We buy for a group of municipal building departments that wash schools, depots and noise barriers from hired lifts.
We want tenders for a hose-fed drone that washes facades with water from our ground pumps.

1. Quantity: 100 aircraft a year.
2. Reach: washing up to 60 m above the ground.
3. Water: 200 bar at the aircraft and 15 litres a minute. All parts under pressure are rated for 300 bar, with no bore under 6 mm ahead of the nozzle.
4. Our hose is 11 mm outside. 60 m of it, filled, weighs 6 kg and hangs from the aircraft by a quick coupling with a G 1/4 thread. Our nozzles are flat-jet, with an R 1/4 thread and a recoil of 50 N.
5. Flying time: 15 minutes on a charge, at a mean draw of 2,500 W. Our chargers serve 44.4 V packs.
6. Mass in the air: at most 30 kg, lifted hose included.
7. Stowed in our vans: at most 1.7 m long, 0.8 m wide and 0.75 m high, made ready without tools.
8. Protection to IP54, beside its own spray. Vans stand outdoors at down to -20 °C.
9. The pilot must see the wall from straight down to 20 degrees above level, know the distance to it, and keep a heading beside steel cladding.
10. Depots must be able to change blades, nozzles, hoses and whole motor units with hand tools. Screws, bearings and water fittings are standard sizes, because we tender spares every year.
11. Price: at most EUR 18,000 each, without pump and ground hose.
12. We expect a maker with general machining, sheet-metal, plastics, printing and assembly shops, and the usual suppliers of castings, forgings, extrusions, composites, rubber, coatings, motors and electronics.

---

## What the hose and the jet ask

I budget 17 kg for the aircraft with its battery. With 6 kg of hose it flies at 23 kg, or 226 N.

At 200 bar water leaves at 200 m/s, so 0.25 kg/s × 200 m/s = 50 N of recoil. To hold still, the aircraft leans atan(50/226) = 12.5°. I want about twice the 30 kg limit in peak lift, so each of four rotors gives 147 N: 588 N, or 60 kg.

## Choosing the layout

| Question | Taken | Rejected | Why |
|---|---|---|---|
| Rotors | Four, 762 mm | Six, 610 mm | Disc area is 1.82 against 1.75 m², so six save no power and add two motors, controllers and folds to the price |
| Arms | Folding | Fixed | Spread, the aircraft is 2.14 m wide; the van gives 0.8 m |
| Fold levels | Rear arms 54 mm lower | All level | Pins are 462 mm apart fore and aft, but rotors sit 516 mm beyond them, so level arms would collide |
| Lance | Steel pipe in a carbon tube | Bare pipe | At 70 GPa the 32 × 1.5 mm tube is about 19 times as stiff in bending |

Four rotors have a price of another kind: the aircraft cannot stay up if one fails. A second motor on each arm would add about 4 kg and take even bare hover to some 2,900 W, past the 2,500 W mean, so the ground where it could fall must be closed to everyone, crew included; the buyer must still be asked whether the sites allow that. The model that follows lacks cam levers at the folds, stronger motors, the 22 Ah pack and its tray, a second camera (unless the buyer does without), joints for standard screw lengths, motor fuses, positive locks on the rotor screws and some grommets, all named below; they must be made before its release.

## Lift, torque and flying time

Loaded hover needs 56 N a rotor. Torque follows thrust, so 5.7 N m × 56/147 = 2.2 N m, against the motor's 2.5 rated and 5.7 peak. Direct drive does this without a gearbox. Two sealed 6001 bearings carry each shaft; the lower one takes the lift.

At 4,000 rpm a 70 g blade, centred about 150 mm from the shaft, pulls 1.84 kN, taken as 1.9. Its 6 mm bolt is held at both ends: 1,900/(2 × 28.3) = 34 MPa in shear.

Hover takes about 47 A bare and 71 A with all the hose. The 16 Ah pack holds 710 Wh. That covers 15 minutes at 2,500 W (625 Wh), but only 13.5 minutes at 71 A. A 22 Ah pack would add about 1.8 kg and raise the draw again, yet give about 977 Wh/3,530 W = 16.6 minutes. The model still has 16 Ah; the larger pack and a tray to suit must be drawn.

## A fold that locks by hand

Peak lift puts 147 N × 0.516 m = 76 N m on the fold. A 6 mm pin should not carry that, so it has 0.2 mm of play. A ribbed sleeve on an M50 × 2 thread draws the two halves face to face by a 90° cone. The pins lean 3° in front and 1.8° behind, so that front arms rise over the rear stubs and rear arms dip. Springy clips hold them. The 38 × 1.5 mm arm tube sees about 73 N m/1,510 mm³ = 48 MPa.

## Carrying the arms into the body

Each root sits in two clamps 66 mm apart. The outer one takes 147 × 625/66 = 1.4 kN. Clamps stand between 3 mm plates, 50.8 mm apart: a front bay above the deck, a rear bay below it. Two aluminium boxes, 25.4 × 50.8 mm, join the bays and leave the battery open between them.

A front arm also pitches the bay by 147 N × 0.322 m = 47 N m. An 8 mm web on each beam takes that.

Carbon sheet would be stiffer, but I choose phenolic laminate for the price. I estimate about 33 MPa in it at full lift, still to be tested.

## Water below, electronics above

The lance rests on the landing gear, below the battery and both bays. Its nozzle ends 56 mm ahead of the front discs. It lies less than 0.3 m below the centre of mass, so the recoil tips the nose down by at most 15 N m. The rotors trim that by moving up to 16 N of lift from the rear pair to the front. With all the hose and the lean, this can bring the front motors to 5.7 × (58 + 8)/147 = 2.6 N m, past their rated 2.5, so motors of a higher rating must be chosen.

The 9.525 × 1.6 mm pipe sees 30 MPa × 9.525/3.2 = 89 MPa at 300 bar, against a proof stress of about 205 MPa for annealed 316. The nozzle holder's tail is 19 mm thick, which leaves 2.9 mm of wall round its rear thread; 16 mm would leave only 1.4 mm. Its 22 mm shoulder passes the recoil into the lance tip, and a collar on the lance passes it on into the front saddle. The ground hose's coupling ends about 21 mm ahead of the rotors' centre and 42 mm to one side, so in level flight its 59 N upset the balance by only 59 N × 0.047 m = 2.8 N m. A short DN8 hose then loops into the lance's rear, 85 mm inside the bend.

## Cooling motors in spray

Closed pods would trap the controllers' heat. Vanes under each motor's cap draw air in through the finned lid, past the potted controller and the windings, and out at the rim. Water drains by the same slots. Rubber edging guards the motor leads where they share an air vent, and takes about 7% of the vents' area. The bays are sealed instead, with foam gaskets, bedded walls and cable grommets.

## Making a hundred a year

| Pieces | Material | Process | What it asks |
|---|---|---|---|
| Plates, plug latches | Phenolic laminate | Routed | Rounded inner corners |
| Side beams | 6061 | Sawn, drilled | Crush tubes at the bolts |
| Clamps, motor mounts, leg sockets, saddles | 6061 | Milled | Few set-ups |
| Stator carriers, bell caps | 6061 | Turned; caps also milled | Cap's shaft bore and ring seat cut in one chucking |
| Fold halves | 7075 | Turned, milled | Round bodies |
| Propeller hubs and plates | 7075 | Milled | Flat faces |
| Lock sleeves | 6061 | Ribbed extrusion, turned | Straight ribs |
| Arms, lance, legs, skids | Carbon tube | Bought cut | Clamped or bonded ends |
| Motor shafts | 303 | Turned, ground | Plain diameters |
| Rotor rings | Mild steel | Turned | Carries the magnets' flux |
| Pipe, its ends, manifold | 316 | Sawn, turned, milled | Welded sockets |
| Nozzle holder | Brass | Turned | Flats for a spanner |
| Hood, front cover | ASA | Vacuum-formed | Draft |
| Bay walls, plinth | PETG | Printed | Warps less over wide pieces |
| Camera parts, lance tip | ASA | Printed | A flat end on the bed |
| Clips; landing-gear tees | TPU; PA6-GF30 | Moulded | Draft on the tees; each mould makes four pieces an aircraft |
| Tray, brackets | 5052 | Laser-cut; tray and radar bracket bent | One thickness each |

Motor windings and magnets, blades, controllers, battery, radio, satellite receiver, radar, camera, servo, hose and nozzle are bought. Two antennas 320 mm apart give a heading without a compass. A radar measures the distance to the wall. Close behind the lens it would hide half the picture straight down, so it hangs 88 mm back, 38° off the lens's axis, and the picture is 60° high. The camera's servo gives 0.1 N m for a barrel that needs a few thousandths.

## Leads across the folds

Each arm has two 12 AWG leads and a signal cable, in a braided sleeve through the fold's 22 mm passage. Front leads run inside the beams. All motors at peak take 4 × 60 = 240 A, under the 250 A fuse. Pulling the battery plug is the only hard isolation. Its sprung contacts alone could shake loose, so two latches under it, each opened by a quarter turn, keep it in. They turn on the socket's M3 × 35 screws, ordered threaded to the head, since the usual 18 mm of thread would stop the socket's own nuts short.

## Order of building and service

Rear bay first, then beams, rear arms and deck; front bay and front arms; landing gear; motors; lance; covers and battery. The battery lifts out upwards once the two latches are turned, its plug is pulled and two straps are open. A motor unit leaves its arm by four pinch screws and a lock screw, once its leads are unplugged in the body. A 14 mm socket reaches the nozzle through its guard.

## Check against the needs

| Need | Verdict |
|---|---|
| 100 a year | Not shown: shop hours, above all for printing, must be worked out; the only large tools are two for vacuum forming |
| 60 m reach, 6 kg hose | Met for peak lift: 588 N against 226 N; to hold it with the jet on takes the stronger motors; no more than 6 kg is allowed on the coupling |
| 200 bar, 15 l/min, 300 bar rating | To be proof-tested: the pipe passes by calculation and bought fittings are rated for 300 bar or more, but welds and threads are untried |
| 6 mm bore | Met as drawn, with nothing to spare: 6 mm at the narrowest, in the short hose's ends, to be ordered as 6 mm after crimping. The inserts crimped into a DN6 hose are usually narrower, so the hose is DN8 and ordered with 6 mm inserts; the pipe has 6.3 mm |
| Hose and nozzle threads | Met |
| 15 minutes | Not shown at 2,500 W: a new, warm pack has 12% left, which cold and age can take; missed hovering with all the hose, 13.5 minutes to empty. Both call for the 22 Ah pack, tested cold |
| 44.4 V | Met |
| 30 kg | Met: 23 kg, or 24.8 kg with the 22 Ah pack; 27.5 kg if the aircraft also comes out 16% heavy, as rough densities of its parts suggest, but then hovering with all the hose lasts only about 14 minutes, so the pack's final size must follow from the weighed mass, and the front motors need 3.0 N m with the jet on, which their new rating must cover |
| Stowed size | Met: about 1.53 × 0.63 m, under 0.65 m high |
| No tools to make ready | Not met as drawn: at full lift the folds' ring-shaped faces part at one edge unless pressed together with 76 N m/0.011 m (half their mean radius) = 6.9 kN, over four times what I expect of hand-tight sleeves. Built-in cam levers must press the faces together, to be tested |
| IP54 | To be tested; the pods are open to air by design, so the windings are ordered sealed with a coat of resin that leaves the air its way between them |
| -20 °C | Motor ring's press fit keeps about 0.025 mm at worst; water must be blown out of pipe and hose before storage, or frost may burst them; the rest to be tested |
| View, distance, heading | Tilt met: 90° down, 25° up, and leaning into the jet the picture still reaches 25 − 12.5 + 30 = 42.5° above level; view met but for a strip about 9° wide that the lance hides straight down, and one of up to 4° near each side of the picture's rear half that the skids hide: a second camera must cover both, unless the buyer agrees to do without; distance and heading to be tested |
| Depot service, standard parts | Hand tools met, with hex keys, spanners and a 14 mm socket; standard sizes missed: cap screws M3 × 14, 18 and 35 and M4 × 22, 60, 65 and 70 are outside ISO 4762's lengths, so their joints must be redrawn |
| EUR 18,000 | Not costed, which must be done before release; four rotors, phenolic plates, bought tube and printed or formed skins serve it |

Weak spots as drawn:

- No frame has been loaded. Plates, rear wall and locked folds come first.
- Rotor screws are all right-handed and rely on threadlocker. Blade bolts and shaft screws need a positive lock too.
- Motor branches have no fuses. They must be added; which fuse bears 60 A yet saves its leads has still to be worked out.
- Some cables pass bare holes, such as the lights' leads, the antennas' coax and, in the radar bracket, the cables of camera, servo and radar. These need grommets.

design.py (build123d, millimetres) builds the pieces and their assembly, and ends with product, the parts list, where each made piece names the folder of its shop programs. Its other words: bodies: what moves as one, the first standing still; joins: how the copies of a body hold; joints: a tree, each at 0 in the pose drawn; stops: copies that meet at the end of a range; cables: drawn only; order: each copy with the way it comes from, and how far; show: about six seconds of the product at work; bends: pressed aside as the other moves; carries: the load of its use; yearly: how many are made in a year; spec: the ratings, loads, sizes and flows of such a product; drives: what moves each axis; tools: tool points with their payload; balances: it walks, flies, swims or balances; tolerances: datums, sizes and fits that matter, by piece. Part 1 of 4:

FILE: design.py
"""Hose-fed facade-washing quadcopter: cross-folding arms, four direct-drive rotors and a forward lance."""

from collections import defaultdict
from math import acos, cos, hypot, pi, radians, sin, sqrt, tan
from typing import NamedTuple

from build123d import *


X, Y, Z = Vector(1, 0, 0), Vector(0, 1, 0), Vector(0, 0, 1)
SIDES = (1, -1)
ON_BASE = (Align.CENTER, Align.CENTER, Align.MIN)

# ---------------------------------------------------------------- standards
G_QUARTER = 13.157  # G1/4 to ISO 228, as on pressure washer fittings
PIPE_D, PIPE_WALL = 9.525, 1.6  # 3/8 inch seamless tube
PITCH = {2: 0.4, 3: 0.5, 4: 0.7, 5: 0.8, 6: 1, 12: 1.75, 50: 2, G_QUARTER: 1.337}
CLEAR = {2: 2.4, 3: 3.4, 4: 4.5, 5: 5.5}
LEAD_IN = 0.5
INSERT_L = 6  # M3 heat-set insert in a 4 mm hole
WASHER_M4 = (4.3, 9, 0.8)  # ISO 7089
SEALING_WASHER = (13.5, 18, 1.5)  # DIN 7603, copper, for G1/4
TAPPING_PILOT = 2.7  # for 3.5 mm screws for plastics

# ---------------------------------------------------------------- levels of the body
PLATE, BAY = 3, 50.8  # laminate plates, and the room between two of them
DECK_Z = 462
DECK_TOP = DECK_Z + PLATE
LOWER_TOP = DECK_Z - BAY
LOWER_Z = LOWER_TOP - PLATE
UPPER_Z = DECK_TOP + BAY
UPPER_TOP = UPPER_Z + PLATE
PLATE_CORNER = 2.5

# ---------------------------------------------------------------- arms
FRONT_ROTOR, FRONT_SWEEP = (646, -490), -33
REAR_ROTOR, REAR_SWEEP = (687, 492), 24
ARM_L = 548  # from the end of the body's stub to the rotor shaft
DIHEDRAL = 1.5
ARM_D, ARM_WALL = 38, 1.5
STUB_HALF = 29.5
FRONT_FOLD, FRONT_ROLL = 129.4, 3  # the pins lean, so that front arms rise and rear arms dip as they fold
REAR_FOLD, REAR_ROLL = 120.6, -1.8

# Root clamps, two to an arm
CLAMP_W, CLAMP_T, CLAMP_GAP, CLAMP_EAR, CLAMP_FOOT, CLAMP_PINCH, CLAMP_SCREW = 52, 12, 1, 14, 31, 21.5, 11
CLAMP_MID, CLAMP_SPAN = -44, 66
CLAMP_RISE = CLAMP_SPAN / 2 * tan(radians(DIHEDRAL))
INNER, OUTER = -1, 1
DOWEL_D, DOWEL_L, DOWEL_OUT = 4, 8, 2  # ISO 2338

# Fold, measured along the arm from the end of the stub
SPIGOT_D, SPIGOT_PLAY, SPIGOT_END, SHOULDER_D, SHOULDER_AT = 34, 0.04, -85, 40, -4.4
SPIGOT_BORE, SPIGOT_BORE_TO = 30, -14
COLLAR_D, COLLAR_FROM, COLLAR_TO = 53.5, 1, 7.2
FOLD_THREAD, THREAD_CORE, THREAD_FROM, THREAD_TO = 50, 47.8, 12.5, 26.5
SEAL_FROM, SEAL_W, SEAL_BORE, SEAL_CORD = 9.5, 2.65, 47, 2
WALL_SEAL_FROM, WALL_SEAL_BORE, WALL_OPENING = -3.4, 37, 40.4
NOSE_SEAL_FROM, NOSE_SEAL_W, NOSE_SEAL_GROOVE, NOSE_SEAL_CORD = 68, 2, 40.4, 1.5
SLEEVE_BORE, SLEEVE_BORE_TO, SLEEVE_THROAT, SLEEVE_LIP = 50.4, 46.5, 42, 65
BUTT, BUTT_D, FOLD_BORE = 32, THREAD_CORE - 0.2, 22
CABLE_ROOM_D, CABLE_ROOM_EDGE, CABLE_ROOM_FROM, CABLE_ROOM_TO = 42, 8, 6, 44
PIN_D, PIN_L, PIN_OFF, PIN_PLAY = 6, 22, 16.5, 0.2
LUG_R, LUG_HALF, LUG_L, LUG_PLAY, LUG_WASHER = 5.5, 6, 14, 0.4, 0.5
FORK_DEPTH, FORK_PLAY = 12.5, 0.06
RELIEF = 66  # each half is cut back by this angle behind the pin
CONE_FROM, TUBE_FROM, TENON_L, TENON_D, TENON_BORE = 48, 51, 60, ARM_D - 2 * ARM_WALL - 0.2, 31
TUBE_SCREW_AT, TUBE_SCREW_BORE = 60, 26
SLEEVE_D, SLEEVE_FROM, RIBS_TO, SLEEVE_TO, SLEEVE_NOSE = 56, 8, 52, 73, 47
RIBS, RIB_H, SLEEVE_TRAVEL = 30, 0.9, 50

# ---------------------------------------------------------------- drive unit, from where the shaft crosses the arm's axis
POD_D, POD_LOW, POD_TOP, POD_WALL = 90, -19, 9.4, 2
FLOOR_LOW, FLOOR_TOP, PILOT_D, PILOT_H = 2, 6, 31, 1.5
GRIP_FROM, GRIP_TO, HUMP_TO = -102, -60, -47
GRIP_R, GRIP_FLAT, GRIP_BLEND = 22.5, 22, 7.5
EAR_HALF, EAR_TO, EAR_LOW, EAR_TOP = 31, -77, -11, 4.5
PINCH_SPOTS = [(x, side * 26.5) for x in (-95, -84) for side in SIDES]
LOCK_AT, LIGHT_AT, LIGHT_D, LIGHT_H, LIGHT_STUD = -72, -54.5, 18, 13, 5
LEAD_WAY_D, LEAD_WAY_Z = 18, -7.5  # passes an XT60 plug
LID_T, LID_BOSS_R = 2, 4.5
FINS, FIN_PITCH, FIN_W, FIN_H, FIN_REACH = 7, 7, 1.6, 3, 40
INTAKES, INTAKE_W, INTAKE_L = (25.5, 33), 5.4, 30
LID_SPOTS = [(a * 22.5, b * 32) for a in SIDES for b in SIDES]
VENT_W, VENT_R, VENTS = 14, 34, [(0, 44), (90, 26), (-90, 26)]  # direction and arc of each window in the floor
STATOR_D, STATOR_BORE, STATOR_LOW, STATOR_H, SLOTS, POLES = 81, 48, 12, 20, 36, 42
AIR_GAP, COIL_R, COIL_OVER = 0.4, 33, 2.5
CARRIER_FOOT_D = 52
CARRIER_SPOTS = [(a * 14, b * 14) for a in SIDES for b in SIDES]
SHAFT_D, BEARING_D, BEARING_W, BEARING_TOP = 12, 28, 8, 30  # two 6001 bearings
BEARING_SPLIT, BALL_D, BALL_CIRCLE = 17.1, 4.76, 20
SEAT_LIMITS = [-0.009, 0.006]  # of the outer rings' seats as drawn, within 28 N7 to ISO 286
SHAFT_HEAD_D, SHAFT_HEAD_H, RETAINER_T, PRESS = 16, 2, 2.5, 0.03
SHAFT_END, PRELOAD_SPRING = FLOOR_TOP, (12.3, 16, 1)  # the wave spring as fitted, 1 under its free height
RING_BORE, RING_LOW, RING_TOP = 87, 10, 36
RING_PRESS = 0.1  # the steel ring stays tight on the aluminium cap in frost
BELL_FOOT, BELL_LOW, BELL_ROOF, BELL_TOP = BEARING_TOP + PRELOAD_SPRING[2], 32.2, 38.4, 40
BELL_PAD_D, BELL_ROOM_D = 36, 83
VANES, VANE_FROM, VANE_LOW, VANE_NOSE, VANE_HEEL = 12, 24, 35.5, 2, 10
HUB_SPOTS = [(a * 8, b * 12) for a in SIDES for b in SIDES]
PIVOT, PIVOT_D, HUB_T, HUB_PLATE_T = 24, 6, 12.5, 3
ROOT_R, ROOT_T, BLADE_WASHER, BLADE_SWING = 11, 9, 0.5, 95
SHOULDER_L, SHOULDER_THREAD, WAVE_GAP = 16, 9.5, 0.7  # ISO 7379, 6 x 16, M5
WAVE_WASHER = (6.4, 12, WAVE_GAP)  # as fitted, at half its free height
HUB_GAP = ROOT_T + 2 * BLADE_WASHER + WAVE_GAP
SHOULDER_SUNK = SHOULDER_L - HUB_GAP - HUB_PLATE_T
BOSS_HALF_W, BOSS_TOP, BOSS_BORE, BOSS_SPOTS = 8.5, HUB_T + HUB_GAP, 10, [(side * 8.5, 0) for side in SIDES]
BOSS_HALF_L = PIVOT - (ROOT_R - BOSS_HALF_W * cos(radians(BLADE_SWING))) / sin(radians(BLADE_SWING))
# From the pivot: distance, chord ahead, chord behind, thickness, pitch angle, rise
BLADE_ROWS = [(12, 10, 10, 7.5, 0, 0), (26, 13, 14, 7.2, 9, 0), (48, 21, 24, 7, 19, 0), (80, 26, 32, 6.5, 20, 0.5), (120, 26, 31, 5.5, 16, 1.5),
              (170, 24, 27, 4.5, 13, 3), (220, 21, 22, 3.5, 10, 5), (273, 17, 17, 2.8, 8, 8), (317, 13, 13, 2.2, 7, 11), (343, 8, 11, 1.8, 6, 13), (357, 1, 9, 1.2, 6, 14)]

# ---------------------------------------------------------------- landing gear
SKID_X, SKID_Z, SKID_D, SKID_FROM, SKID_TO = 249, 17, 18, -286, 404
LEG_D, LEG_SPLAY, LEG_YS = 20, 20.5, (-85, 180)
CROSS_D, CROSS_Z, CROSS_WALL, GEAR_WALL = 16, 141, 2, 1.5
LEG_RUN = (LOWER_Z - SKID_Z) / cos(radians(LEG_SPLAY))
LEG_TOP_X = SKID_X - (LOWER_Z - SKID_Z) * tan(radians(LEG_SPLAY))
CROSS_X = SKID_X - (CROSS_Z - SKID_Z) * tan(radians(LEG_SPLAY))
SOCKET_D, SOCKET_NECK, SOCKET_L, SOCKET_FLANGE, SOCKET_BOLT = 26, 44, 82, 6, 19
SOCKET_PINCH, SOCKET_PINCH_X = (58, 77), 15.7
SLIT, SLIT_SAW_D, SLIT_SAW_X, EAR_GRIP = 1.2, 32, 25, 12
TEE_WALL, TEE_STOP, TEE_PLAY, TEE_SLIT, TEE_DRAFT, NUT_POCKET = 3, 15, 0.3, 1.6, 1, 2.4
EAR_SEAT = (EAR_GRIP - 1) / 2
CUSHION_D, CUSHION_L, CUSHION_END = 2 * SKID_Z, 62, 6
LEG_L = round(LEG_RUN - SOCKET_NECK - TEE_STOP - 0.5)
CROSS_L = round(2 * (CROSS_X - TEE_STOP) - 0.5)

# ---------------------------------------------------------------- body
BEAM_X, BEAM_W, BEAM_WALL, BEAM_FROM, BEAM_TO = 110, 25.4, 1.5, -172, 206
BEAM_TIES, BEAM_PORTS, PORT_D, BEAM_KEY_HOLE = (-10, 100), (-138, 180), 24, 8
CRUSH_D, CRUSH_WALL = 6.35, 1
BEAM_IN, BEAM_OUT = BEAM_X - BEAM_W / 2, BEAM_X + BEAM_W / 2
SOCKET_YS = [y + k * SOCKET_BOLT for y in LEG_YS for k in (-1, 1)]
PILLAR_D, HATCH_PILLARS = 9, [(side * 56, -166) for side in SIDES]
WEB_T, WEB_FROM, WEB_KNEE, WEB_TO, WEB_HEEL = 8, -128, -100, -79.5, 4
WEB_BOLT, WEB_POST, WEB_SCREWS, WEB_WINDOW = -123, -83, (-123, -114, -105), 20
WALL, LIP, SHELL = 2.6, 1.2, 2
NOSE = [(0, -273), (63, -259), (69, -233), (129, -200)]
NOSE_WAIST, NOSE_CHIN = [(0, -270), (61, -256), (67, -230), (129, -200)], [(0, -266), (59, -253), (65, -228), (129, -200)]
LEDGE_Z = (503, 507)
FRONT_BACK = [(128, -118), (128, -76), (96, -76), (80, -98), (0, -98)]
REAR_FROM, REAR_HALF, TAIL = 148, 141, [(136, 279), (95, 345), (0, 345)]
GASKET, GASKET_FITTED, RIM, STOP_D = 3, 2, 3.5, 6  # closed-cell foam, squeezed down to a solid stop at each screw
BEAM_GASKET_W = 10
COVER_GASKET, COVER_GASKET_FITTED = 4, 2.5  # the cover clears the clamp screws' heads
COVER_Z, COVER_H = UPPER_TOP + COVER_GASKET_FITTED, 24
COVER_FOOT = [(0, -270), (60, -257), (66, -231), (126, -197), (141, -158), (126, -120), (126, -78), (97, -78), (81, -100), (0, -100)]
COVER_CREST = [(0, -208), (52, -205), (60, -199), (116, -178), (128, -160), (115, -122), (115, -89), (103, -89), (77, -160), (0, -160)]
SCOOP_FLOOR, SCOOP_TOP, SCOOP_Z = [(22, -275), (22, -229), (17, -224)], [(31, -275), (31, -207), (26, -202)], 8
PLINTH_H, PLINTH_W = 12, 4
HOOD_Z, HOOD_SKIRT, FORM_DRAFT, FORM_R = DECK_TOP + PLINTH_H + GASKET_FITTED, 14, 4, 3
HOOD_BASE = [(0, REAR_FROM), (REAR_HALF, REAR_FROM), *TAIL]
# Three corners of each facet of the hood's left half: front, side, roof
HOOD_FACETS = [((0, 148, 4), (141, 148, 4), (81, 222, 122)), ((141, 148, 4), (136, 279, 4), (81, 222, 122)), ((0, 233, 140), (81, 222, 122), (0, 300, 125)),
               ((136, 279, 4), (95, 345, 4), (48, 309, 112)), ((95, 345, 4), (0, 345, 4), (48, 309, 112))]
HOOD_FRONT_SPOTS, HOOD_REAR_SPOTS = [(side * 48, 155) for side in SIDES], [(side * 60, 338) for side in SIDES]
HOOD_SPOTS = HOOD_FRONT_SPOTS + HOOD_REAR_SPOTS
WALL_SPOTS = [(side * 135, 154) for side in SIDES]
BOSS_R = 4.5
CLIP_X, CLIP_H, CLIP_T, CLIP_JAW, CLIP_MOUTH, CLIP_SCREWS = 202, 37, 14, 5, 34, (-28, -12)
UPPER_CLIP_Y, LOWER_CLIP_Y = 130, -55
ANTENNA_AT, POST_H, POST_SCREW, ANTENNA_D, ANTENNA_H, COAX_Z = (160, -88), 72, 10, 32, 59, 38
ANTENNA_STUD, ANTENNA_BUSH = 12, (16, 14)  # heat-set bush for the antenna's M12 base
COAX_HOLE, HARNESS_HOLE, NOSE_HOLE = 12, 12, 24  # each passes its cables' plugs
HARNESS_X, ARM_SOCKET_X, NOSE_GROMMET_Y = 54, 76, -222
HARNESS_SPOTS, ARM_SOCKET_SPOTS = ([(side * x, BEAM_PORTS[0]) for side in SIDES] for x in (HARNESS_X, ARM_SOCKET_X))
ARM_SOCKET_TAIL, ARM_SOCKET_SCREW, HAND_HOLE = (9.4, 17.4), 10.5, 32  # Amass XT60E panel socket

# ---------------------------------------------------------------- battery and electronics
SHEET, BEND_R = 1.52, 2
TRAY_Z, TRAY_TOP, TRAY_FROM, TRAY_TO, TRAY_TONGUE = 352, 460, -52, 136, (80, -72)
TRAY_BOLT_YS, TRAY_BOLT_Z = (-38, 122), 453
BATTERY, BATTERY_Y, PAD_T = (160, 170, 118), 45, 3
TAB_X, TAB_W, TAB_H, TAB_SLOT, STOP_PAD_H = 66, 13, 16, 3, 11
STRAP_W, STRAP_T, STRAP_YS = 25, 1.5, (0, 90)
CELL, CELL_WEB = 30, 6
BOARD, BOARD_Y, BOARD_T, SPACER_H = (116, 84), 240, 1.6, 6
BOARD_SPOTS = [(a * 52, b * 36) for a in SIDES for b in SIDES]
BOARD_TOP = LOWER_TOP + SPACER_H + BOARD_T
XT60_PITCH, XT60_X, XT60_YS = 7.2, 34, (-26, -2)  # Amass XT60 sockets for the front and the rear arms
BATTERY_PAD, BATTERY_PAD_HOLE = (7, -22), 5.6
SIGNAL_AT, LINK_AT, AUX_AT = (44, 18), (24, 34), (-24, 34)
INLET_Y, INLET_BODY, INLET_SCREW, INLET_POLE = 165, (42, 20), 27, 10  # QS12 anti-spark socket
LATCH_SPACER, LATCH_T, LOCKNUT_H = (3.2, 6, 18), 2, 4  # under the socket's screws; the latches leave the plug 1 mm of play
CONTROLLER, CONTROLLER_Y, CONTROLLER_PLATE, DAMPER_H = (48, 56, 20), -137, (84, 60, 2), 10
DAMPER_SPOTS = [(a * 35, b * 23) for a in SIDES for b in SIDES]
RECEIVER, RECEIVER_Y = (66, 30, 16), -188
RADIO, RADIO_Y = (70, 40, 18), 311
REGULATOR, REGULATOR_Y = (64, 26, 16), 316
AWG12, AWG6, SIGNAL, HARNESS, COAX, CORE, RADAR_CABLE, BRAID = 4.5, 8.5, 3, 4.5, 2.8, 1.3, 4, 10  # cables' diameters
LANE, NOSE_LANE = 5.5, 5
BUNDLE = [(-2.3, -0.9), (2.3, -0.9), (0, 2.1)]  # plus, minus and signal in an arm: across, up
POD_LEADS = [(-3.2, -11.5), (3.2, -11.5), (0, LEAD_WAY_Z)]

# ---------------------------------------------------------------- camera and radar
CAMERA_Y, CAMERA_Z, BARREL_D, BARREL_FROM, BARREL_TO = -303, 425, 32, -17, 30.5
CHEEK_IN, CHEEK_OUT, SERVO_D, SERVO_L, SERVO_SCREW = 31, 37, 28, 13, 9
PIVOT_BUSH, CAMERA_SCREW_Y, CAMERA_SCREW_SEAT = (3.2, 6, 6), -8, 11.6
VISOR_LOW, VISOR_TOP, VISOR_FRONT = 455, 474, -322
NOSE_SPOTS = [(side * 22, -246) for side in SIDES]
RADAR, RADAR_Y, RADAR_Z, RADAR_EAR = (86, 19, 77), -196, 333, 3  # far enough back to stay out of the picture straight down
RADAR_SPOTS = [(side * 51, z) for side in SIDES for z in (27, 8, -27)]
RADAR_RIBS = (-21, -7, 7, 21)
BRACKET_T, BRACKET_BEND_R = 4.76, 7.5

# ---------------------------------------------------------------- lance
LANCE_Z, LANCE_D, LANCE_WALL, LANCE_FROM, LANCE_TO = 196, 32, 1.5, -730, 250
SADDLE_L, SADDLE_HALF, SADDLE_LOW, SADDLE_WING, LANCE_CAP_T = 40, 36, 24, 11, 4
SADDLE_SPOTS = [(side * 30, z) for side in SIDES for z in (7, 20, 33)]
FOOT_T, FOOT_SCREWS, FOOT_HALF, FOOT_PINCH = 20, (10, 30), 12, -13
FOOT_H = LANCE_Z - SADDLE_LOW - CROSS_Z
RECOIL_D, RECOIL_L, LEVER_AT = 49, 50, (-30, 38)
BUSH_L, BUSH_FLANGE, PIPE_END_D, PIPE_END_PLAY, PIPE_SLEEVE_L = 28, 3, 14, 0.4, 12
BUFFER_D, BUFFER_T, BUFFER_FITTED = 22, 3, 2.5
OUTLET_L, OUTLET_THREAD, OUTLET_NOSE = 20, (6, 15), 11.5
TIP_SEAL_BORE, TIP_SEAL_CORD, TIP_SEAL_DEPTH = 7, 1.5, 1.2
TIP_FROM, TIP_SEAM, TIP_CHEVRON = -645, 195, 21
# Along the tip: distance, half width, half height, half of the side flat, half of the ridge
TIP_ROWS = [(0, 19.5, 19.5, 8, 8), (41, 34, 23, 3, 7), (195, 22, 17, 2, 4.5), (247, 16, 13, 2, 4.5)]
TIP_SCREW_AT, TIP_PILOT = 72, 19
HOLDER_D, HOLDER_L, HOLDER_TAIL_D, HOLDER_TAIL, HOLDER_FLATS = 22, 22, 19, 18, 19
HOLDER_SEAT = OUTLET_L - OUTLET_THREAD[0] - HOLDER_TAIL
GUARD_D, GUARD_BORE, GUARD_FROM, GUARD_TO = 30, 21.5, 7, 39
WATER_BORE, PORT_DEPTH, STUD_L = 6.5, 13, 12  # G1/4 port and stud end to ISO 1179
CONE_MOUTH, NOZZLE_THREAD = 10.4, 10  # 60 degree cone to BS 5200; R1/4 to ISO 7
HOSE_Z, HOSE_D, HOSE_BORE, TAIL_BORE = 272, 15, 8, 6  # the last is that of the crimped inserts
HOSE_BEND, HOSE_STRAIGHT = 93, 72  # 85 inside, as EN 857 2SC asks of DN8, begun 22 behind the ferrule
MANIFOLD_HALF, MANIFOLD_BACK, MANIFOLD_PORT, MANIFOLD_LEAN, MANIFOLD_SCREWS = 10, 20, 22, 40, (3, -15)
BRACKET_SPOTS, LANYARD_AT = [(-22, -8), (-12.5, -17.5)], (-45, -12)
HOLDER_Y = TIP_FROM - TIP_ROWS[-1][0]
INLET_END_Y, INLET_SOCKET = LANCE_TO + BUSH_FLANGE + BUFFER_FITTED, 10
OUTLET_Y = HOLDER_Y - HOLDER_SEAT + OUTLET_L
PIPE_L = INLET_END_Y - OUTLET_Y
MANIFOLD_Y = LEG_YS[0] + SADDLE_L + BRACKET_T + MANIFOLD_BACK


class Arm(NamedTuple):
    """One of the four arms. Left and right are the aircraft's own."""
    name: str
    side: int
    front: bool
    hub: float  # angle of the propeller hub in plan
    blades: tuple  # how far each blade is folded

    @property
    def turn(self):
        """1 if it folds anticlockwise, seen from above; its rotor turns the other way."""
        return self.side if self.front else -self.side

    @property
    def heading(self):
        sweep = FRONT_SWEEP if self.front else REAR_SWEEP
        return sweep if self.side > 0 else 180 - sweep

    @property
    def hub_angle(self):
        return self.hub - self.heading

    @property
    def stub(self):
        """End of the body's stub: x outward and level, z up."""
        (x, y), floor = (FRONT_ROTOR, DECK_TOP) if self.front else (REAR_ROTOR, LOWER_TOP)
        return Pos(self.side * x, y, floor + BAY / 2) * Rot(Z=self.heading) * Pos(-ARM_L, 0, 0)

    @property
    def axis(self):
        """The same place, with x along the rising tube."""
        return self.stub * Pos(CLAMP_MID, 0, 0) * Rot(Y=-DIHEDRAL) * Pos(-CLAMP_MID, 0, 0)

    @property
    def roll(self):
        return FRONT_ROLL if self.front else REAR_ROLL

    @property
    def top(self):
        """Angle from the hinge pin's side round to the top of the tube."""
        return self.turn * (90 - self.roll)

    @property
    def dowelled(self):
        """The clamp whose dowel clocks this arm."""
        return OUTER if self.front else INNER

    @property
    def screwed(self):
        """Angle from the top of the tube round to the screw that clocks it on the knuckle."""
        return 0 if self.front else 90

    @property
    def fold(self):
        """z along the tube, x toward the hinge pin, y along the pin."""
        roll = radians(self.roll)
        return self.axis * Plane((0, 0, 0), x_dir=(0, self.turn * cos(roll), sin(roll)), z_dir=X).location

    def plan(self, out, back):
        """A point in plan, so far out along the arm and so far toward the tail."""
        point = (self.stub * Pos(out, self.side * back, 0)).position
        return point.X, point.Y

    @property
    def clamp_spots(self):
        return [self.plan(CLAMP_MID + k * CLAMP_SPAN / 2, side * CLAMP_SCREW) for k in SIDES for side in SIDES]

    def clamp(self, which):
        """Place of the inner or the outer clamp: y up, z outward."""
        return self.stub * Plane((CLAMP_MID + which * CLAMP_SPAN / 2, 0, 0), x_dir=Y, z_dir=X).location


ARMS = [Arm("front left", 1, True, 78, (44, -93)), Arm("front right", -1, True, -30, (66, -89)),
        Arm("rear left", 1, False, -30, (-52, 64)), Arm("rear right", -1, False, 68, (-59, 55))]
FRONT, REAR = ARMS[0], ARMS[2]
FRONT_STUB = [FRONT.plan(0, -STUB_HALF), FRONT.plan(0, STUB_HALF)]
REAR_STUB = [REAR.plan(-63, -STUB_HALF), REAR.plan(0, -STUB_HALF), REAR.plan(0, STUB_HALF)]
BEAM_NOSE = FRONT.clamp_spots[3]  # this clamp screw also passes through the side beam
COVER_SPOTS = [(side * x, y) for side in SIDES for x, y in [(49, -249), FRONT.plan(-28, -29), FRONT.plan(-30, 23), (60, -104)]]


# ================================================================ features that many pieces share
class Drilling(NamedTuple):
    """A round hole. kind: through, blind, flat (flat bottom), ream, tap (blind) or tap through."""
    at: tuple
    along: Vector
    d: float
    depth: float
    kind: str = "through"

    @property
    def core_depth(self):
        return self.depth + 2 * PITCH[self.d]


def downward(spots, z, d, depth, kind="through"):
    return [Drilling((x, y, z), -Z, d, depth, kind) for x, y in spots]


def upward(spots, z, d, depth, kind="through"):
    return [Drilling((x, y, z), Z, d, depth, kind) for x, y in spots]


def radial(angle, z, across, d, depth, kind="through"):
    """A hole toward the z axis, from a round face of that diameter."""
    out = X.rotate(Axis.Z, angle)
    return Drilling(tuple(out * across / 2 + Z * z), -out, d, depth, kind)


def rod(at, along, d, length, mode=Mode.ADD):
    with Locations(Plane(at, z_dir=along)):
        Cylinder(d / 2, length, align=ON_BASE, mode=mode)


def block(xs, ys, zs, mode=Mode.ADD):
    with Locations((min(xs), min(ys), min(zs))):
        Box(*(abs(b - a) for a, b in (xs, ys, zs)), align=Align.MIN, mode=mode)


def drill(holes):
    for hole in holes:
        rod(hole.at, hole.along, hole.d, hole.depth, Mode.SUBTRACT)
        if hole.kind == "tap":
            rod(hole.at, hole.along, round(hole.d - PITCH[hole.d], 1), hole.core_depth, Mode.SUBTRACT)


def about(half):
    return -half, half


def outline(points, radius=0, on=Plane.XY):
    """A sketch through corners (x, y) or (x, y, own radius)."""
    area = sum(a[0] * b[1] - b[0] * a[1] for a, b in zip(points, [*points[1:], points[0]]))
    with BuildSketch(on) as sketch:
        Polygon(*[p[:2] for p in points][::1 if area > 0 else -1], align=None)
        for x, y, *own in points:
            if r := own[0] if own else radius:
                fillet(sketch.vertices().sort_by_distance((x, y, 0))[0], r)
    return sketch.sketch


def level(z):
    return Plane.XY.offset(z)


def whole(half):
    """The outline whose half at x >= 0 is given; a point on the middle of a straight edge is dropped."""
    kept = [p for p, near in zip(half, [half[1], *half[:-1]]) if p[0] or p[1] != near[1]]
    return kept + [(-p[0], *p[1:]) for p in reversed(kept) if p[0]]


def inset(points, by):
    """An anticlockwise outline with each edge moved inward."""
    moved = []
    for a, b, c in zip([points[-1], *points], points, [*points[1:], points[0]]):
        first, second = (Z.cross(Vector(q) - Vector(p)).normalized() for p, q in ((a, b), (b, c)))
        corner = Vector(b) + (first + second) * (by / (1 + first.dot(second)))
        moved.append((corner.X, corner.Y))
    return moved


def spin(outside, inside=None, mode=Mode.ADD):
    """Revolves about z the section between two lists of (diameter, z) that run the same way."""
    inside = inside or [(0, outside[0][1]), (0, outside[-1][1])]
    revolve(outline([(d / 2, *rest) for d, *rest in [*outside, *reversed(inside)]], on=Plane.XZ), Axis.Z, mode=mode)


def groove(z, width, d):
    spin([(2 * d, z), (2 * d, z + width)], [(d, z), (d, z + width)], Mode.SUBTRACT)


def turned(outside, inside=None, holes=()):
    with BuildPart() as part:
        spin(outside, inside)
        drill(holes)
    return part.part


def tube(d, wall, length, holes=()):
    return turned([(d, 0), (d, length)], [(d - 2 * wall, 0), (d - 2 * wall, length)], holes)


def plate(edge, thickness, windows=(), holes=(), corner=PLATE_CORNER):
    with BuildPart() as part:
        extrude(outline(edge, corner), thickness)
        for window in windows:
            extrude(outline(window, corner), thickness, mode=Mode.SUBTRACT)
        drill(holes)
    return part.part


def oblong(width, length, y=0, radius=PLATE_CORNER, x=0):
    return [(x + across, *rest) for across, *rest in whole([(width / 2, y - length / 2, radius), (width / 2, y + length / 2, radius)])]


# ================================================================ frame
FRONT_EDGE = whole(NOSE + FRONT_STUB + FRONT_BACK)
REAR_EDGE = whole(HOOD_BASE[:2] + REAR_STUB + TAIL)
BEAM_SPOTS = [(side * BEAM_X, y) for side in SIDES for y in [*SOCKET_YS, *BEAM_TIES]]
CLIP_SPOTS = [(side * (CLIP_X + x), y) for side in SIDES for y in (UPPER_CLIP_Y, LOWER_CLIP_Y) for x in CLIP_SCREWS]
POST_SPOTS = [(side * ANTENNA_AT[0], ANTENNA_AT[1] + k * POST_SCREW) for side in SIDES for k in SIDES]
ARM_SOCKET_SCREWS = [(x, y + k * ARM_SOCKET_SCREW) for x, y in ARM_SOCKET_SPOTS for k in SIDES]
WEB_BOLT_SPOTS, WEB_TOP_SPOTS = ([(side * BEAM_X, y) for side in SIDES for y in ys] for ys in ([WEB_BOLT], WEB_SCREWS))

DECK_EDGE = whole([*NOSE_CHIN, *FRONT_STUB, FRONT.plan(-50, STUB_HALF), (198, -85, 12), (198, -43, 6), (150, -43, 12), (125, -22, 12),
                   (125, 84, 12), (150, 100, 12), (198, 110, 6), (198, 148, 6), (REAR_HALF, 166, 12), *REAR_STUB, *TAIL])
DECK_WINDOWS = [whole([(78, -96, 8), (95, -72, 8), (95, REAR_FROM - 4, 8)]), oblong(150, 114, 232, 14),
                *[oblong(ARM_SOCKET_TAIL[1] + 0.6, ARM_SOCKET_TAIL[0] + 0.6, y, x=x) for x, y in ARM_SOCKET_SPOTS]]
DECK_HOLES = (downward([spot for arm in ARMS for spot in arm.clamp_spots] + BEAM_SPOTS + WEB_BOLT_SPOTS + NOSE_SPOTS + HATCH_PILLARS, PLATE, CLEAR[4], PLATE)
              + downward(HOOD_SPOTS + ARM_SOCKET_SCREWS + [(x, CONTROLLER_Y + y) for x, y in DAMPER_SPOTS], PLATE, CLEAR[3], PLATE)
              + downward(CLIP_SPOTS + POST_SPOTS, PLATE, 3.9, PLATE)
              + downward(HARNESS_SPOTS, PLATE, HARNESS_HOLE, PLATE) + downward([(0, NOSE_GROMMET_Y)], PLATE, NOSE_HOLE, PLATE))


def make_deck_plate():
    """Floor of the front bay and roof of the rear bay, open over the battery."""
    return plate(DECK_EDGE, PLATE, DECK_WINDOWS, DECK_HOLES)


UPPER_HOLES = (downward([spot for arm in ARMS[:2] for spot in arm.clamp_spots] + WEB_TOP_SPOTS + HATCH_PILLARS, PLATE, CLEAR[4], PLATE)
               + downward(COVER_SPOTS, PLATE, CLEAR[3], PLATE))


def make_upper_plate():
    """The front arms' lift presses it together; a pillar each side of the hatch keeps it flat."""
    hatch = whole([(36, -234, 10), (46, -200, 10), (46, -122, 10)])
    over_plugs = [oblong(HAND_HOLE - 6, HAND_HOLE, y, 10, x) for x, y in ARM_SOCKET_SPOTS]
    return plate(inset(FRONT_EDGE, LIP + 0.4), PLATE, [hatch, *over_plugs], UPPER_HOLES, corner=1.6)


LOWER_EDGE = whole([(0, 142), (98, 142, 4), (98, -55, 3), (84, -58, 3), (84, -114, 5), (138, -114, 5), (138, -56, 10), (125, -36, 10),
                    (125, 126, 10), (REAR_HALF, 146, 5), *REAR_STUB, *TAIL])
LOWER_HOLES = (downward([spot for arm in ARMS[2:] for spot in arm.clamp_spots] + BEAM_SPOTS, PLATE, CLEAR[4], PLATE)
               + downward([(x, BOARD_Y + y) for x, y in BOARD_SPOTS] + [(side * INLET_SCREW, INLET_Y) for side in SIDES], PLATE, CLEAR[3], PLATE)
               + downward(WALL_SPOTS, PLATE, 3.9, PLATE))


def make_lower_plate():
    """Floor of the rear bay; its two rails run forward under the beams and seat the leg sockets."""
    return plate(LOWER_EDGE, PLATE, [oblong(INLET_BODY[0] + 0.6, INLET_BODY[1] + 0.6, INLET_Y)], LOWER_HOLES)


BEAM_BOLTS = [(BEAM_NOSE[0] - BEAM_X, BEAM_NOSE[1]), *[(0, y) for y in (WEB_BOLT, WEB_POST, *SOCKET_YS, *BEAM_TIES)]]
BEAM_HOLES = [*downward(BEAM_BOLTS, BAY / 2, CRUSH_D + 0.15, BEAM_WALL), *upward(BEAM_BOLTS, -BAY / 2, CRUSH_D + 0.15, BEAM_WALL),
              *[Drilling((side * BEAM_W / 2, y, k * (TRAY_BOLT_Z - DECK_Z + BAY / 2)), X * -side, d, BEAM_WALL)
                for side, d in ((1, BEAM_KEY_HOLE), (-1, CLEAR[4])) for y in TRAY_BOLT_YS for k in SIDES],
              *[Drilling((-BEAM_W / 2, y, 0), X, PORT_D, BEAM_WALL) for y in BEAM_PORTS]]


def make_crush_tube():
    """Stands in the beam round each upright bolt, and under the heel of the shear web."""
    return tube(CRUSH_D, CRUSH_WALL, BAY)


def make_side_beam():
    """Box section that joins the two bays and carries the cables; turned over, it serves the other side."""
    with BuildPart() as part:
        block(about(BEAM_W / 2), (BEAM_FROM, BEAM_TO), about(BAY / 2))
        block(about(BEAM_W / 2 - BEAM_WALL), (BEAM_FROM, BEAM_TO), about(BAY / 2 - BEAM_WALL), Mode.SUBTRACT)
        drill(BEAM_HOLES)
    return part.part


def make_beam_cap():
    face, plug, play = 2, 3.6, 0.1
    half_w, half_h = BEAM_W / 2 - BEAM_WALL - play, BAY / 2 - BEAM_WALL - play
    with BuildPart() as part:
        extrude(outline(oblong(BEAM_W, BAY - 0.6, radius=1.5)), -face)
        block(about(half_w), about(half_h), (0, plug))
        chamfer(part.edges().group_by(Axis.Z)[-1], LEAD_IN)
        block(about(half_w - 2), about(half_h - 2), (0, plug), Mode.SUBTRACT)
    return part.part


CLAMP_BORE_WAY, CLAMP_UP = (way.rotate(Axis.X, -DIHEDRAL) for way in (Z, Y))
CLAMP_BASE_HOLES = [hole for side in SIDES for hole in (Drilling((side * CLAMP_SCREW, -BAY / 2, 0), Y, 4, 8.1, "tap"),
                                                        Drilling((side * CLAMP_PINCH, -CLAMP_GAP / 2, 0), -Y, 4, CLAMP_EAR - CLAMP_GAP / 2, "tap through"))]
CLAMP_CAP_HOLES = [hole for side in SIDES for hole in (Drilling((side * CLAMP_SCREW, BAY / 2, 0), -Y, 4, 8.1, "tap"),
                                                       Drilling((side * CLAMP_PINCH, CLAMP_GAP / 2, 0), Y, CLEAR[4], CLAMP_EAR - CLAMP_GAP / 2))]


def dowel_hole(which):
    crown = BAY / 2 - which * CLAMP_RISE + 0.1
    return Drilling(tuple(Y * which * CLAMP_RISE + CLAMP_UP * crown), -CLAMP_UP, DOWEL_D - 0.02, crown - SPIGOT_D / 2 + 0.5, "ream")


def clamp_half(which, side, holes):
    """Half of a root clamp. The bore rises with the arm, so it lies higher in the outer clamp."""
    edge = [(CLAMP_W / 2, CLAMP_GAP / 2, 0), (CLAMP_W / 2, CLAMP_EAR, 0.5), (CLAMP_FOOT / 2, CLAMP_EAR, 2.5), (CLAMP_FOOT / 2, BAY / 2, 0.5)]
    with BuildPart() as part:
        extrude(outline(whole([(x, side * y, r) for x, y, r in edge])), CLAMP_T / 2, both=True)
        rod(Y * which * CLAMP_RISE - CLAMP_BORE_WAY * CLAMP_T, CLAMP_BORE_WAY, SPIGOT_D, 2 * CLAMP_T, Mode.SUBTRACT)
        drill(holes)
    return part.part


def make_clamp_base(which=INNER):
    return clamp_half(which, -1, CLAMP_BASE_HOLES)


def make_clamp_cap(which=INNER):
    return clamp_half(which, 1, [*CLAMP_CAP_HOLES, dowel_hole(which)])


WEB_HOLES = [*[Drilling((y, 0, 0), Y, 4, 12, "tap") for y in (WEB_BOLT, SOCKET_YS[0])], *[Drilling((y, BAY, 0), -Y, 4, 8.5, "tap") for y in WEB_SCREWS]]


def make_shear_web():
    """Bolted down through the side beam; takes the front arms' pitching moment from the upper plate into it."""
    with BuildPart() as part:
        extrude(outline([(WEB_FROM, 0), (WEB_TO, 0), (WEB_TO, WEB_HEEL), (WEB_KNEE, BAY), (WEB_FROM, BAY)], 0.5), WEB_T / 2, both=True)
        drill(WEB_HOLES + downward([(WEB_SCREWS[1] + 1, BAY / 2)], WEB_T / 2, WEB_WINDOW, WEB_T))
    return part.part


PILLAR_OUT = [(PILLAR_D - 1, 0), (PILLAR_D, LEAD_IN), (PILLAR_D, BAY - LEAD_IN), (PILLAR_D - 1, BAY)]
PILLAR_HOLES = upward([(0, 0)], 0, 4, 13, "tap") + downward([(0, 0)], BAY, 4, 13, "tap")


def make_pillar():
    return turned(PILLAR_OUT, holes=PILLAR_HOLES)


# ================================================================ skin
# Walls, plinth and sockets are bedded in silicone sealant, and every cable leaves through a sealing grommet
BED_TURN = 45  # the two widest walls are drawn corner to corner, as they lie on the printer's bed


def on_bed(shape):
    with BuildPart() as part:
        add(shape, rotation=(0, 0, BED_TURN))
    return part.part


def insert_bosses(spots):
    for x, y in spots:
        rod((x, y, 0), Z, 2 * BOSS_R, BAY)
    drill(downward(spots, BAY, 4, INSERT_L + 2))


def arm_openings(arms):
    """A collared bore with a lead-in for each fold root's O-ring."""
    rise = (WALL_SEAL_FROM + SEAL_W / 2 - CLAMP_MID) * tan(radians(DIHEDRAL))
    bore = turned([(WALL_OPENING, SHOULDER_AT), (WALL_OPENING, -0.8), (WALL_OPENING + 2, 0.8)])
    for arm in arms:
        mouth = Plane((*arm.plan(0, 0), BAY / 2 + rise), z_dir=Plane(arm.stub).x_dir)
        rod(mouth.origin - mouth.z_dir, -mouth.z_dir, WALL_OPENING + 4, -SHOULDER_AT - 1)
        add(mouth.location * bore, mode=Mode.SUBTRACT)


def make_front_wall():
    """Faceted wall of the front bay, with a ledge round the nose and a rebate for the upper plate."""
    heights = (0, *(z - DECK_TOP for z in LEDGE_Z), BAY + PLATE)
    rings = [whole(nose + FRONT_STUB + FRONT_BACK) for nose in (NOSE_CHIN, NOSE_WAIST, NOSE, NOSE)]
    with BuildPart() as part:
        loft([outline(ring, on=level(z)) for ring, z in zip(rings, heights)], ruled=True)
        loft([outline(inset(ring, WALL), on=level(z)) for ring, z in zip(rings, (0, heights[2], heights[2] + 5, heights[3]))], ruled=True, mode=Mode.SUBTRACT)
        extrude(outline(inset(FRONT_EDGE, LIP), on=level(BAY)), PLATE, mode=Mode.SUBTRACT)
        insert_bosses(COVER_SPOTS)
        arm_openings(ARMS[:2])
        drill([Drilling((side * FRONT_BACK[0][0], ANTENNA_AT[1], COAX_Z), X * -side, COAX_HOLE, WALL) for side in SIDES])
    return on_bed(part.part)


def make_rear_wall():
    with BuildPart() as part:
        extrude(outline(REAR_EDGE), BAY)
        extrude(outline(inset(REAR_EDGE, WALL)), BAY, mode=Mode.SUBTRACT)
        block(about(BEAM_OUT + GASKET_FITTED), (REAR_FROM - 1, REAR_FROM + WALL + 1), (0, BAY), Mode.SUBTRACT)
        for x, y in HOOD_REAR_SPOTS:
            block((x - BOSS_R, x + BOSS_R), (y, TAIL[-1][1]), (0, BAY))
        insert_bosses(HOOD_REAR_SPOTS)
        for side, (x, y) in zip(SIDES, WALL_SPOTS):
            block((side * (BEAM_OUT + GASKET_FITTED), x + side * BOSS_R), (REAR_FROM, y + BOSS_R), (0, BAY))
        drill(upward(WALL_SPOTS, 0, TAPPING_PILOT, 12))
        arm_openings(ARMS[2:])
    return on_bed(part.part)


def make_bulkhead():
    half = BEAM_IN - GASKET_FITTED
    with BuildPart() as part:
        block(about(half), (REAR_FROM, REAR_FROM + 14), (0, BAY))
        block(about(half - WALL), (REAR_FROM + WALL, REAR_FROM + 14), (0, BAY), Mode.SUBTRACT)
        insert_bosses(HOOD_FRONT_SPOTS)
    return part.part


def make_beam_gasket():
    """Stuck on each side of a beam, where that passes between rear wall and bulkhead."""
    return plate(oblong(BEAM_GASKET_W, BAY, radius=0.5), GASKET)


def recess(floor, top, levels, more):
    """Cuts a drafted recess between two outlines, grown by so much."""
    loft([outline(inset(ring, -more), on=level(z)) for ring, z in zip((floor, top), levels)], ruled=True, mode=Mode.SUBTRACT)


def screw_well(spot, way, z, more, draft, high):
    """Leads down to a screw's seat, and flares toward the nose (way -1) or the tail (1)."""
    floor = [(spot[0] + way * x, spot[1] + way * y) for x, y in whole([(1.8, -3.8), (3, -2.4), (11.5, 12)])]
    recess(floor, inset(floor, -high * tan(radians(draft))), (z, z + high), more)


def cover_body(wall):
    """The cover's raised part, so far under its outside."""
    step = 0.56 * wall
    with BuildPart() as part:
        loft([outline(inset(whole(half), step), on=level(z - wall)) for half, z in ((COVER_FOOT, SHELL), (COVER_CREST, COVER_H))], ruled=True)
        recess(whole(SCOOP_FLOOR), whole(SCOOP_TOP), (SCOOP_Z - wall, COVER_H + 1 - wall), step)
        for spot in COVER_SPOTS:
            if abs(spot[0]) < BEAM_X:
                screw_well(spot, 1 if spot[1] > CONTROLLER_Y else -1, SHELL - wall, 0.7 * wall, 22, COVER_H)
    return part.part


COVER_HOLES = downward(COVER_SPOTS, SHELL, CLEAR[3], SHELL)


def make_front_cover():
    """White faceted lid with a tab over each arm stub and two horns beside the battery bay."""
    with BuildPart() as part:
        extrude(outline(FRONT_EDGE, 3.5), SHELL)
        add(cover_body(0))
        add(cover_body(SHELL), mode=Mode.SUBTRACT)
        drill(COVER_HOLES)
    return part.part


def rim(edge, width, spots, height, hole):
    """A band inside an outline, with a pad round each screw."""
    with BuildPart() as part:
        extrude(outline(edge), height)
        extrude(outline(inset(edge, width)), height, mode=Mode.SUBTRACT)
        middle = outline(inset(edge, width / 2)).wire()
        for spot in spots:
            reach = middle.closest_points(Vertex(*spot, 0))[0] - Vector(spot)
            rod((*spot, 0), Z, hole + 5, height)
            with Locations(Plane(spot, x_dir=reach, z_dir=Z)):
                Box(reach.length, hole + 3, height, align=(Align.MIN, Align.CENTER, Align.MIN))
        drill(upward(spots, 0, hole, height))
    return part.part


def make_cover_gasket():
    return rim(FRONT_EDGE, RIM, COVER_SPOTS, COVER_GASKET, STOP_D)


def make_hood_plinth():
    with BuildPart() as part:
        add(rim(whole(HOOD_BASE), PLINTH_W, HOOD_SPOTS, PLINTH_H, CLEAR[3]))
        for spot in HOOD_SPOTS:
            rod((*spot, PLINTH_H), Z, STOP_D, GASKET_FITTED)
        drill(upward(HOOD_SPOTS, PLINTH_H, CLEAR[3], GASKET_FITTED))
    return part.part


def make_hood_gasket():
    return rim(whole(HOOD_BASE), RIM, HOOD_SPOTS, GASKET, STOP_D)


def hood_body(wall):
    """The room under the hood, grown by so much; it runs on below the rim."""
    with BuildPart() as part:
        extrude(outline(inset(whole(HOOD_BASE), SHELL + FORM_R - HOOD_SKIRT * tan(radians(FORM_DRAFT))), on=level(-HOOD_SKIRT)), 170, taper=FORM_DRAFT)
        for corners in HOOD_FACETS:
            a, b, c = map(Vector, corners)
            out = (b - a).cross(c - a).normalized()
            for side in SIDES if abs(out.X) > 0.01 else (1,):
                facet = Plane((side * a.X, a.Y, a.Z), z_dir=(side * out.X, out.Y, out.Z))
                split(bisect_by=facet.offset(-SHELL - FORM_R), keep=Keep.BOTTOM)
        offset(amount=FORM_R + wall)
        for spot in HOOD_SPOTS:
            screw_well(spot, 1 if spot in HOOD_REAR_SPOTS else -1, wall, SHELL - wall, FORM_DRAFT, 80)
    return part.part


HOOD_HOLES = upward(HOOD_SPOTS, 0, CLEAR[3], SHELL)


def make_hood():
    """Tall white radome over the rear bay and the radio's aerials."""
    with BuildPart() as part:
        add(hood_body(SHELL))
        split(bisect_by=Plane.XY)
        add(hood_body(0), mode=Mode.SUBTRACT)
        drill(HOOD_HOLES)
    return part.part


CLIP_HOLES = [Drilling((x, -CLIP_H, 0), Y, TAPPING_PILOT, 12, "blind") for x in CLIP_SCREWS]


def make_arm_clip():
    """Springy C of hard TPU, 74 Shore D, that takes a folded arm. The origin is the middle of the tube."""
    r = ARM_D / 2
    with BuildSketch() as section:
        Circle(r + CLIP_JAW)
        add(outline([(-35, -CLIP_H), (-6, -CLIP_H), (-6, -15), (-12, 17), (-19, 12), (-29, -12, 30), (-35, 8 - CLIP_H)]))
        for side in SIDES:
            add(outline([(8, side * CLIP_MOUTH / 2), (12, side * CLIP_MOUTH / 2), (20, side * r, 1), (19, side * (r + 4), 1), (8, side * (r + 2.5))]))
        Circle(r, mode=Mode.SUBTRACT)
        Rectangle(ARM_D, CLIP_MOUTH, align=(Align.MIN, Align.CENTER), mode=Mode.SUBTRACT)
        add(outline([(-28.5, -22), (-7, -22), (-23, -6)], 2), mode=Mode.SUBTRACT)
        with Locations((sum(CLIP_SCREWS) / 2, 7.5 - CLIP_H)):
            RectangleRounded(7, 8, 2, mode=Mode.SUBTRACT)
    with BuildPart() as part:
        extrude(section.sketch, CLIP_T / 2, both=True)
        drill(CLIP_HOLES)
    return part.part


def make_antenna_post():
    rows = [(0, 14, 16), (40, 14, 16), (56, 20, 20), (66, 20, 20), (POST_H, 17, 17)]  # height, half width, half length
    with BuildPart() as part:
        loft([outline(whole([(w / 2, -n), (w, -n / 2), (w, n / 2), (w / 2, n)]), on=level(z)) for z, w, n in rows], ruled=True)
        drill(downward([(0, 0)], POST_H, *ANTENNA_BUSH) + downward([(0, 0)], POST_H, COAX_HOLE + 1, POST_H - COAX_Z + 6) + upward([(0, k * POST_SCREW) for k in SIDES], 0, TAPPING_PILOT, 12))
        extrude(outline(whole([(COAX_HOLE / 2, COAX_Z - 6), (COAX_HOLE / 2, COAX_Z + 10), (0, COAX_Z + 16)]), on=Plane.YZ), -20, mode=Mode.SUBTRACT)
    return part.part

# ================================================================ arm fold
ROOT_OUT = [(SPIGOT_D - 1, SPIGOT_END), (SPIGOT_D - SPIGOT_PLAY, SPIGOT_END + 1), (SPIGOT_D - SPIGOT_PLAY, SHOULDER_AT), (SHOULDER_D, SHOULDER_AT), (SHOULDER_D, COLLAR_FROM),
            (COLLAR_D - 2, COLLAR_FROM), (COLLAR_D, COLLAR_FROM + 1), (COLLAR_D, COLLAR_TO), (FOLD_THREAD, COLLAR_TO),
            (FOLD_THREAD, THREAD_TO - 1.2), (BUTT_D - 0.2, THREAD_TO), (BUTT_D - 0.2, BUTT + LUG_R)]
ROOT_IN = [(SPIGOT_BORE + 1, SPIGOT_END), (SPIGOT_BORE, SPIGOT_END + 1), (SPIGOT_BORE, SPIGOT_BORE_TO), (FOLD_BORE, SPIGOT_BORE_TO + 4), (FOLD_BORE, BUTT + LUG_R)]
SEAL_GROOVE, WALL_SEAL_GROOVE = (SEAL_FROM, THREAD_FROM - SEAL_FROM, SEAL_BORE), (WALL_SEAL_FROM, SEAL_W, WALL_SEAL_BORE)
TENON_TO = TUBE_FROM + TENON_L


def on_cone(d):
    """A point of the 90 degree cone on which the sleeve draws the knuckle in."""
    return d, CONE_FROM + (BUTT_D - d) / 2


KNUCKLE_OUT = [(BUTT_D, BUTT - LUG_R), on_cone(BUTT_D), on_cone(BUTT_D - 2 * (TUBE_FROM - CONE_FROM)), (TENON_D, TUBE_FROM), (TENON_D, TENON_TO - 1), (TENON_D - 1, TENON_TO)]
KNUCKLE_IN = [(FOLD_BORE, BUTT - LUG_R), (FOLD_BORE, CABLE_ROOM_TO + 2), (TUBE_SCREW_BORE, TUBE_FROM), (TUBE_SCREW_BORE, TUBE_SCREW_AT + 3),
              (TENON_BORE, TUBE_SCREW_AT + 8), (TENON_BORE, TENON_TO - 1), (TENON_BORE + 1, TENON_TO)]
FORK_HALF = LUG_HALF + LUG_WASHER + FORK_PLAY
ROOT_PIN_HOLE = Drilling((PIN_OFF, PIN_L / 2, BUTT), -Y, PIN_D - 0.01, PIN_L, "ream")
KNUCKLE_PIN_HOLE = Drilling((PIN_OFF, LUG_HALF, BUTT), -Y, PIN_D + PIN_PLAY, 2 * LUG_HALF)  # loose, so that the locked fold puts no load on the pin
# Root and knuckle have a hole for each of the four arms' places; only the right one lines up, and it sets the pin's lean and the motor upright
ROOT_DOWEL_HOLES = {arm: radial(arm.top, CLAMP_MID + arm.dowelled * CLAMP_SPAN / 2, SPIGOT_D, DOWEL_D + 0.1, 7) for arm in ARMS}
KNUCKLE_SCREW_HOLES = {arm: radial(arm.top + arm.screwed, TUBE_SCREW_AT, TENON_D, 3, 5, "tap through") for arm in ARMS}


def hinge_waste(way, lugs, gaps):
    """What is milled off a fold half that butts toward way: all beyond its face and behind its pin, but for its lugs."""
    far, back = 40, 8
    with BuildPart() as part:
        extrude(outline([(-far, BUTT), (PIN_OFF, BUTT), (PIN_OFF + back, BUTT - way * back * tan(radians(RELIEF))), (far, BUTT), (far, BUTT + way * back), (-far, BUTT + way * back)],
                        on=Plane.XZ), far, both=True)
        for y0, y1 in gaps:
            near, floor = PIN_OFF - LUG_R - LUG_PLAY, BUTT - way * FORK_DEPTH
            extrude(outline([(near, BUTT), (near, floor, LUG_R), (far, floor), (far, BUTT)], on=Plane.XZ.offset(-y1)), y1 - y0)
        for y0, y1 in lugs:
            rod((PIN_OFF, y0, BUTT), Y, 2 * LUG_R, y1 - y0, Mode.SUBTRACT)
            block((PIN_OFF, PIN_OFF + LUG_R), (y0, y1), (BUTT, BUTT - way * LUG_L), Mode.SUBTRACT)
    return part.part


def cable_room(low, high):
    """Where the leads' slack lies, clear of the butt faces."""
    with BuildSketch(level(low)) as room:
        Circle(CABLE_ROOM_D / 2)
        split(bisect_by=Plane.YZ.offset(CABLE_ROOM_EDGE), keep=Keep.BOTTOM)
        fillet(room.vertices(), 5)
    extrude(room.sketch, high - low, mode=Mode.SUBTRACT)


def make_fold_root():
    """Carries the sleeve's M50 x 2 thread; the O-ring lies in the thread's relief."""
    with BuildPart() as part:
        spin(ROOT_OUT, ROOT_IN)
        groove(*SEAL_GROOVE)
        groove(*WALL_SEAL_GROOVE)
        cable_room(CABLE_ROOM_FROM, BUTT + LUG_R)
        add(hinge_waste(1, [(FORK_HALF, PIN_L / 2), (-PIN_L / 2, -FORK_HALF)], [(PIN_L / 2, BUTT_D), (-BUTT_D, -PIN_L / 2)]), mode=Mode.SUBTRACT)
        block((PIN_OFF, PIN_OFF + LUG_R), about(FORK_HALF), (BUTT - LUG_L, BUTT))
        block((0, COLLAR_D), about(FORK_HALF), (BUTT - FORK_DEPTH, BUTT + LUG_R), Mode.SUBTRACT)
        drill([ROOT_PIN_HOLE, *ROOT_DOWEL_HOLES.values()])
    return part.part


def make_fold_knuckle():
    """Its tenon is bonded and screwed in the arm tube."""
    with BuildPart() as part:
        spin(KNUCKLE_OUT, KNUCKLE_IN)
        cable_room(BUTT - LUG_R, CABLE_ROOM_TO)
        add(hinge_waste(-1, [about(LUG_HALF)], [(LUG_HALF, BUTT_D), (-BUTT_D, -LUG_HALF)]), mode=Mode.SUBTRACT)
        drill([KNUCKLE_PIN_HOLE, *KNUCKLE_SCREW_HOLES.values()])
    return part.part


SLEEVE_CORE = SLEEVE_D - 2 * RIB_H
SLEEVE_RIBS = [(d / 2 * cos(2 * pi * (k + share) / RIBS), d / 2 * sin(2 * pi * (k + share) / RIBS)) for k in range(RIBS)
               for share, d in ((0, SLEEVE_D), (0.45, SLEEVE_D), (0.58, SLEEVE_CORE), (0.87, SLEEVE_CORE))]
SLEEVE_OUT = [(SLEEVE_D + 1, RIBS_TO), (SLEEVE_CORE - 0.6, RIBS_TO), (SLEEVE_CORE - 1.2, RIBS_TO + 4), (SLEEVE_NOSE + 1, SLEEVE_LIP - 2), (SLEEVE_NOSE, SLEEVE_TO - 1), (SLEEVE_NOSE - 2, SLEEVE_TO)]
SLEEVE_IN = [(SLEEVE_BORE + 1, SLEEVE_FROM), (SLEEVE_BORE, SLEEVE_FROM + 1), (SLEEVE_BORE, THREAD_FROM), (FOLD_THREAD, THREAD_FROM),
             (FOLD_THREAD, THREAD_TO), (SLEEVE_BORE, THREAD_TO), (SLEEVE_BORE, SLEEVE_BORE_TO), (THREAD_CORE, SLEEVE_BORE_TO),
             on_cone(THREAD_CORE), on_cone(SLEEVE_THROAT), (SLEEVE_THROAT, SLEEVE_LIP), (ARM_D + 0.4, SLEEVE_LIP + 1), (ARM_D + 0.4, SLEEVE_TO)]


def make_lock_sleeve():
    """Union nut: runs greased on the root's thread and draws the knuckle in by its cone, so that the butt faces are clamped; its end stays clear of the collar.
    An O-ring at each end keeps spray out of the hinge and brakes it against shaking loose."""
    with BuildPart() as part:
        extrude(outline(SLEEVE_RIBS, on=level(SLEEVE_FROM)), RIBS_TO - SLEEVE_FROM)
        spin(SLEEVE_OUT[1:])
        spin(SLEEVE_IN, mode=Mode.SUBTRACT)
        rod((0, 0, NOSE_SEAL_FROM), Z, NOSE_SEAL_GROOVE, NOSE_SEAL_W, Mode.SUBTRACT)
    return part.part


ARM_TUBE_L = ARM_L + GRIP_TO - TUBE_FROM
ARM_TUBE_HOLES = [radial(90 + angle, at - TUBE_FROM, ARM_D, 3.1, ARM_WALL + 1)
                  for angle, at in ((0, ARM_L + LOCK_AT), (FRONT.screwed, TUBE_SCREW_AT), (REAR.screwed, TUBE_SCREW_AT))]


def make_arm_tube():
    return tube(ARM_D, ARM_WALL, ARM_TUBE_L, ARM_TUBE_HOLES)
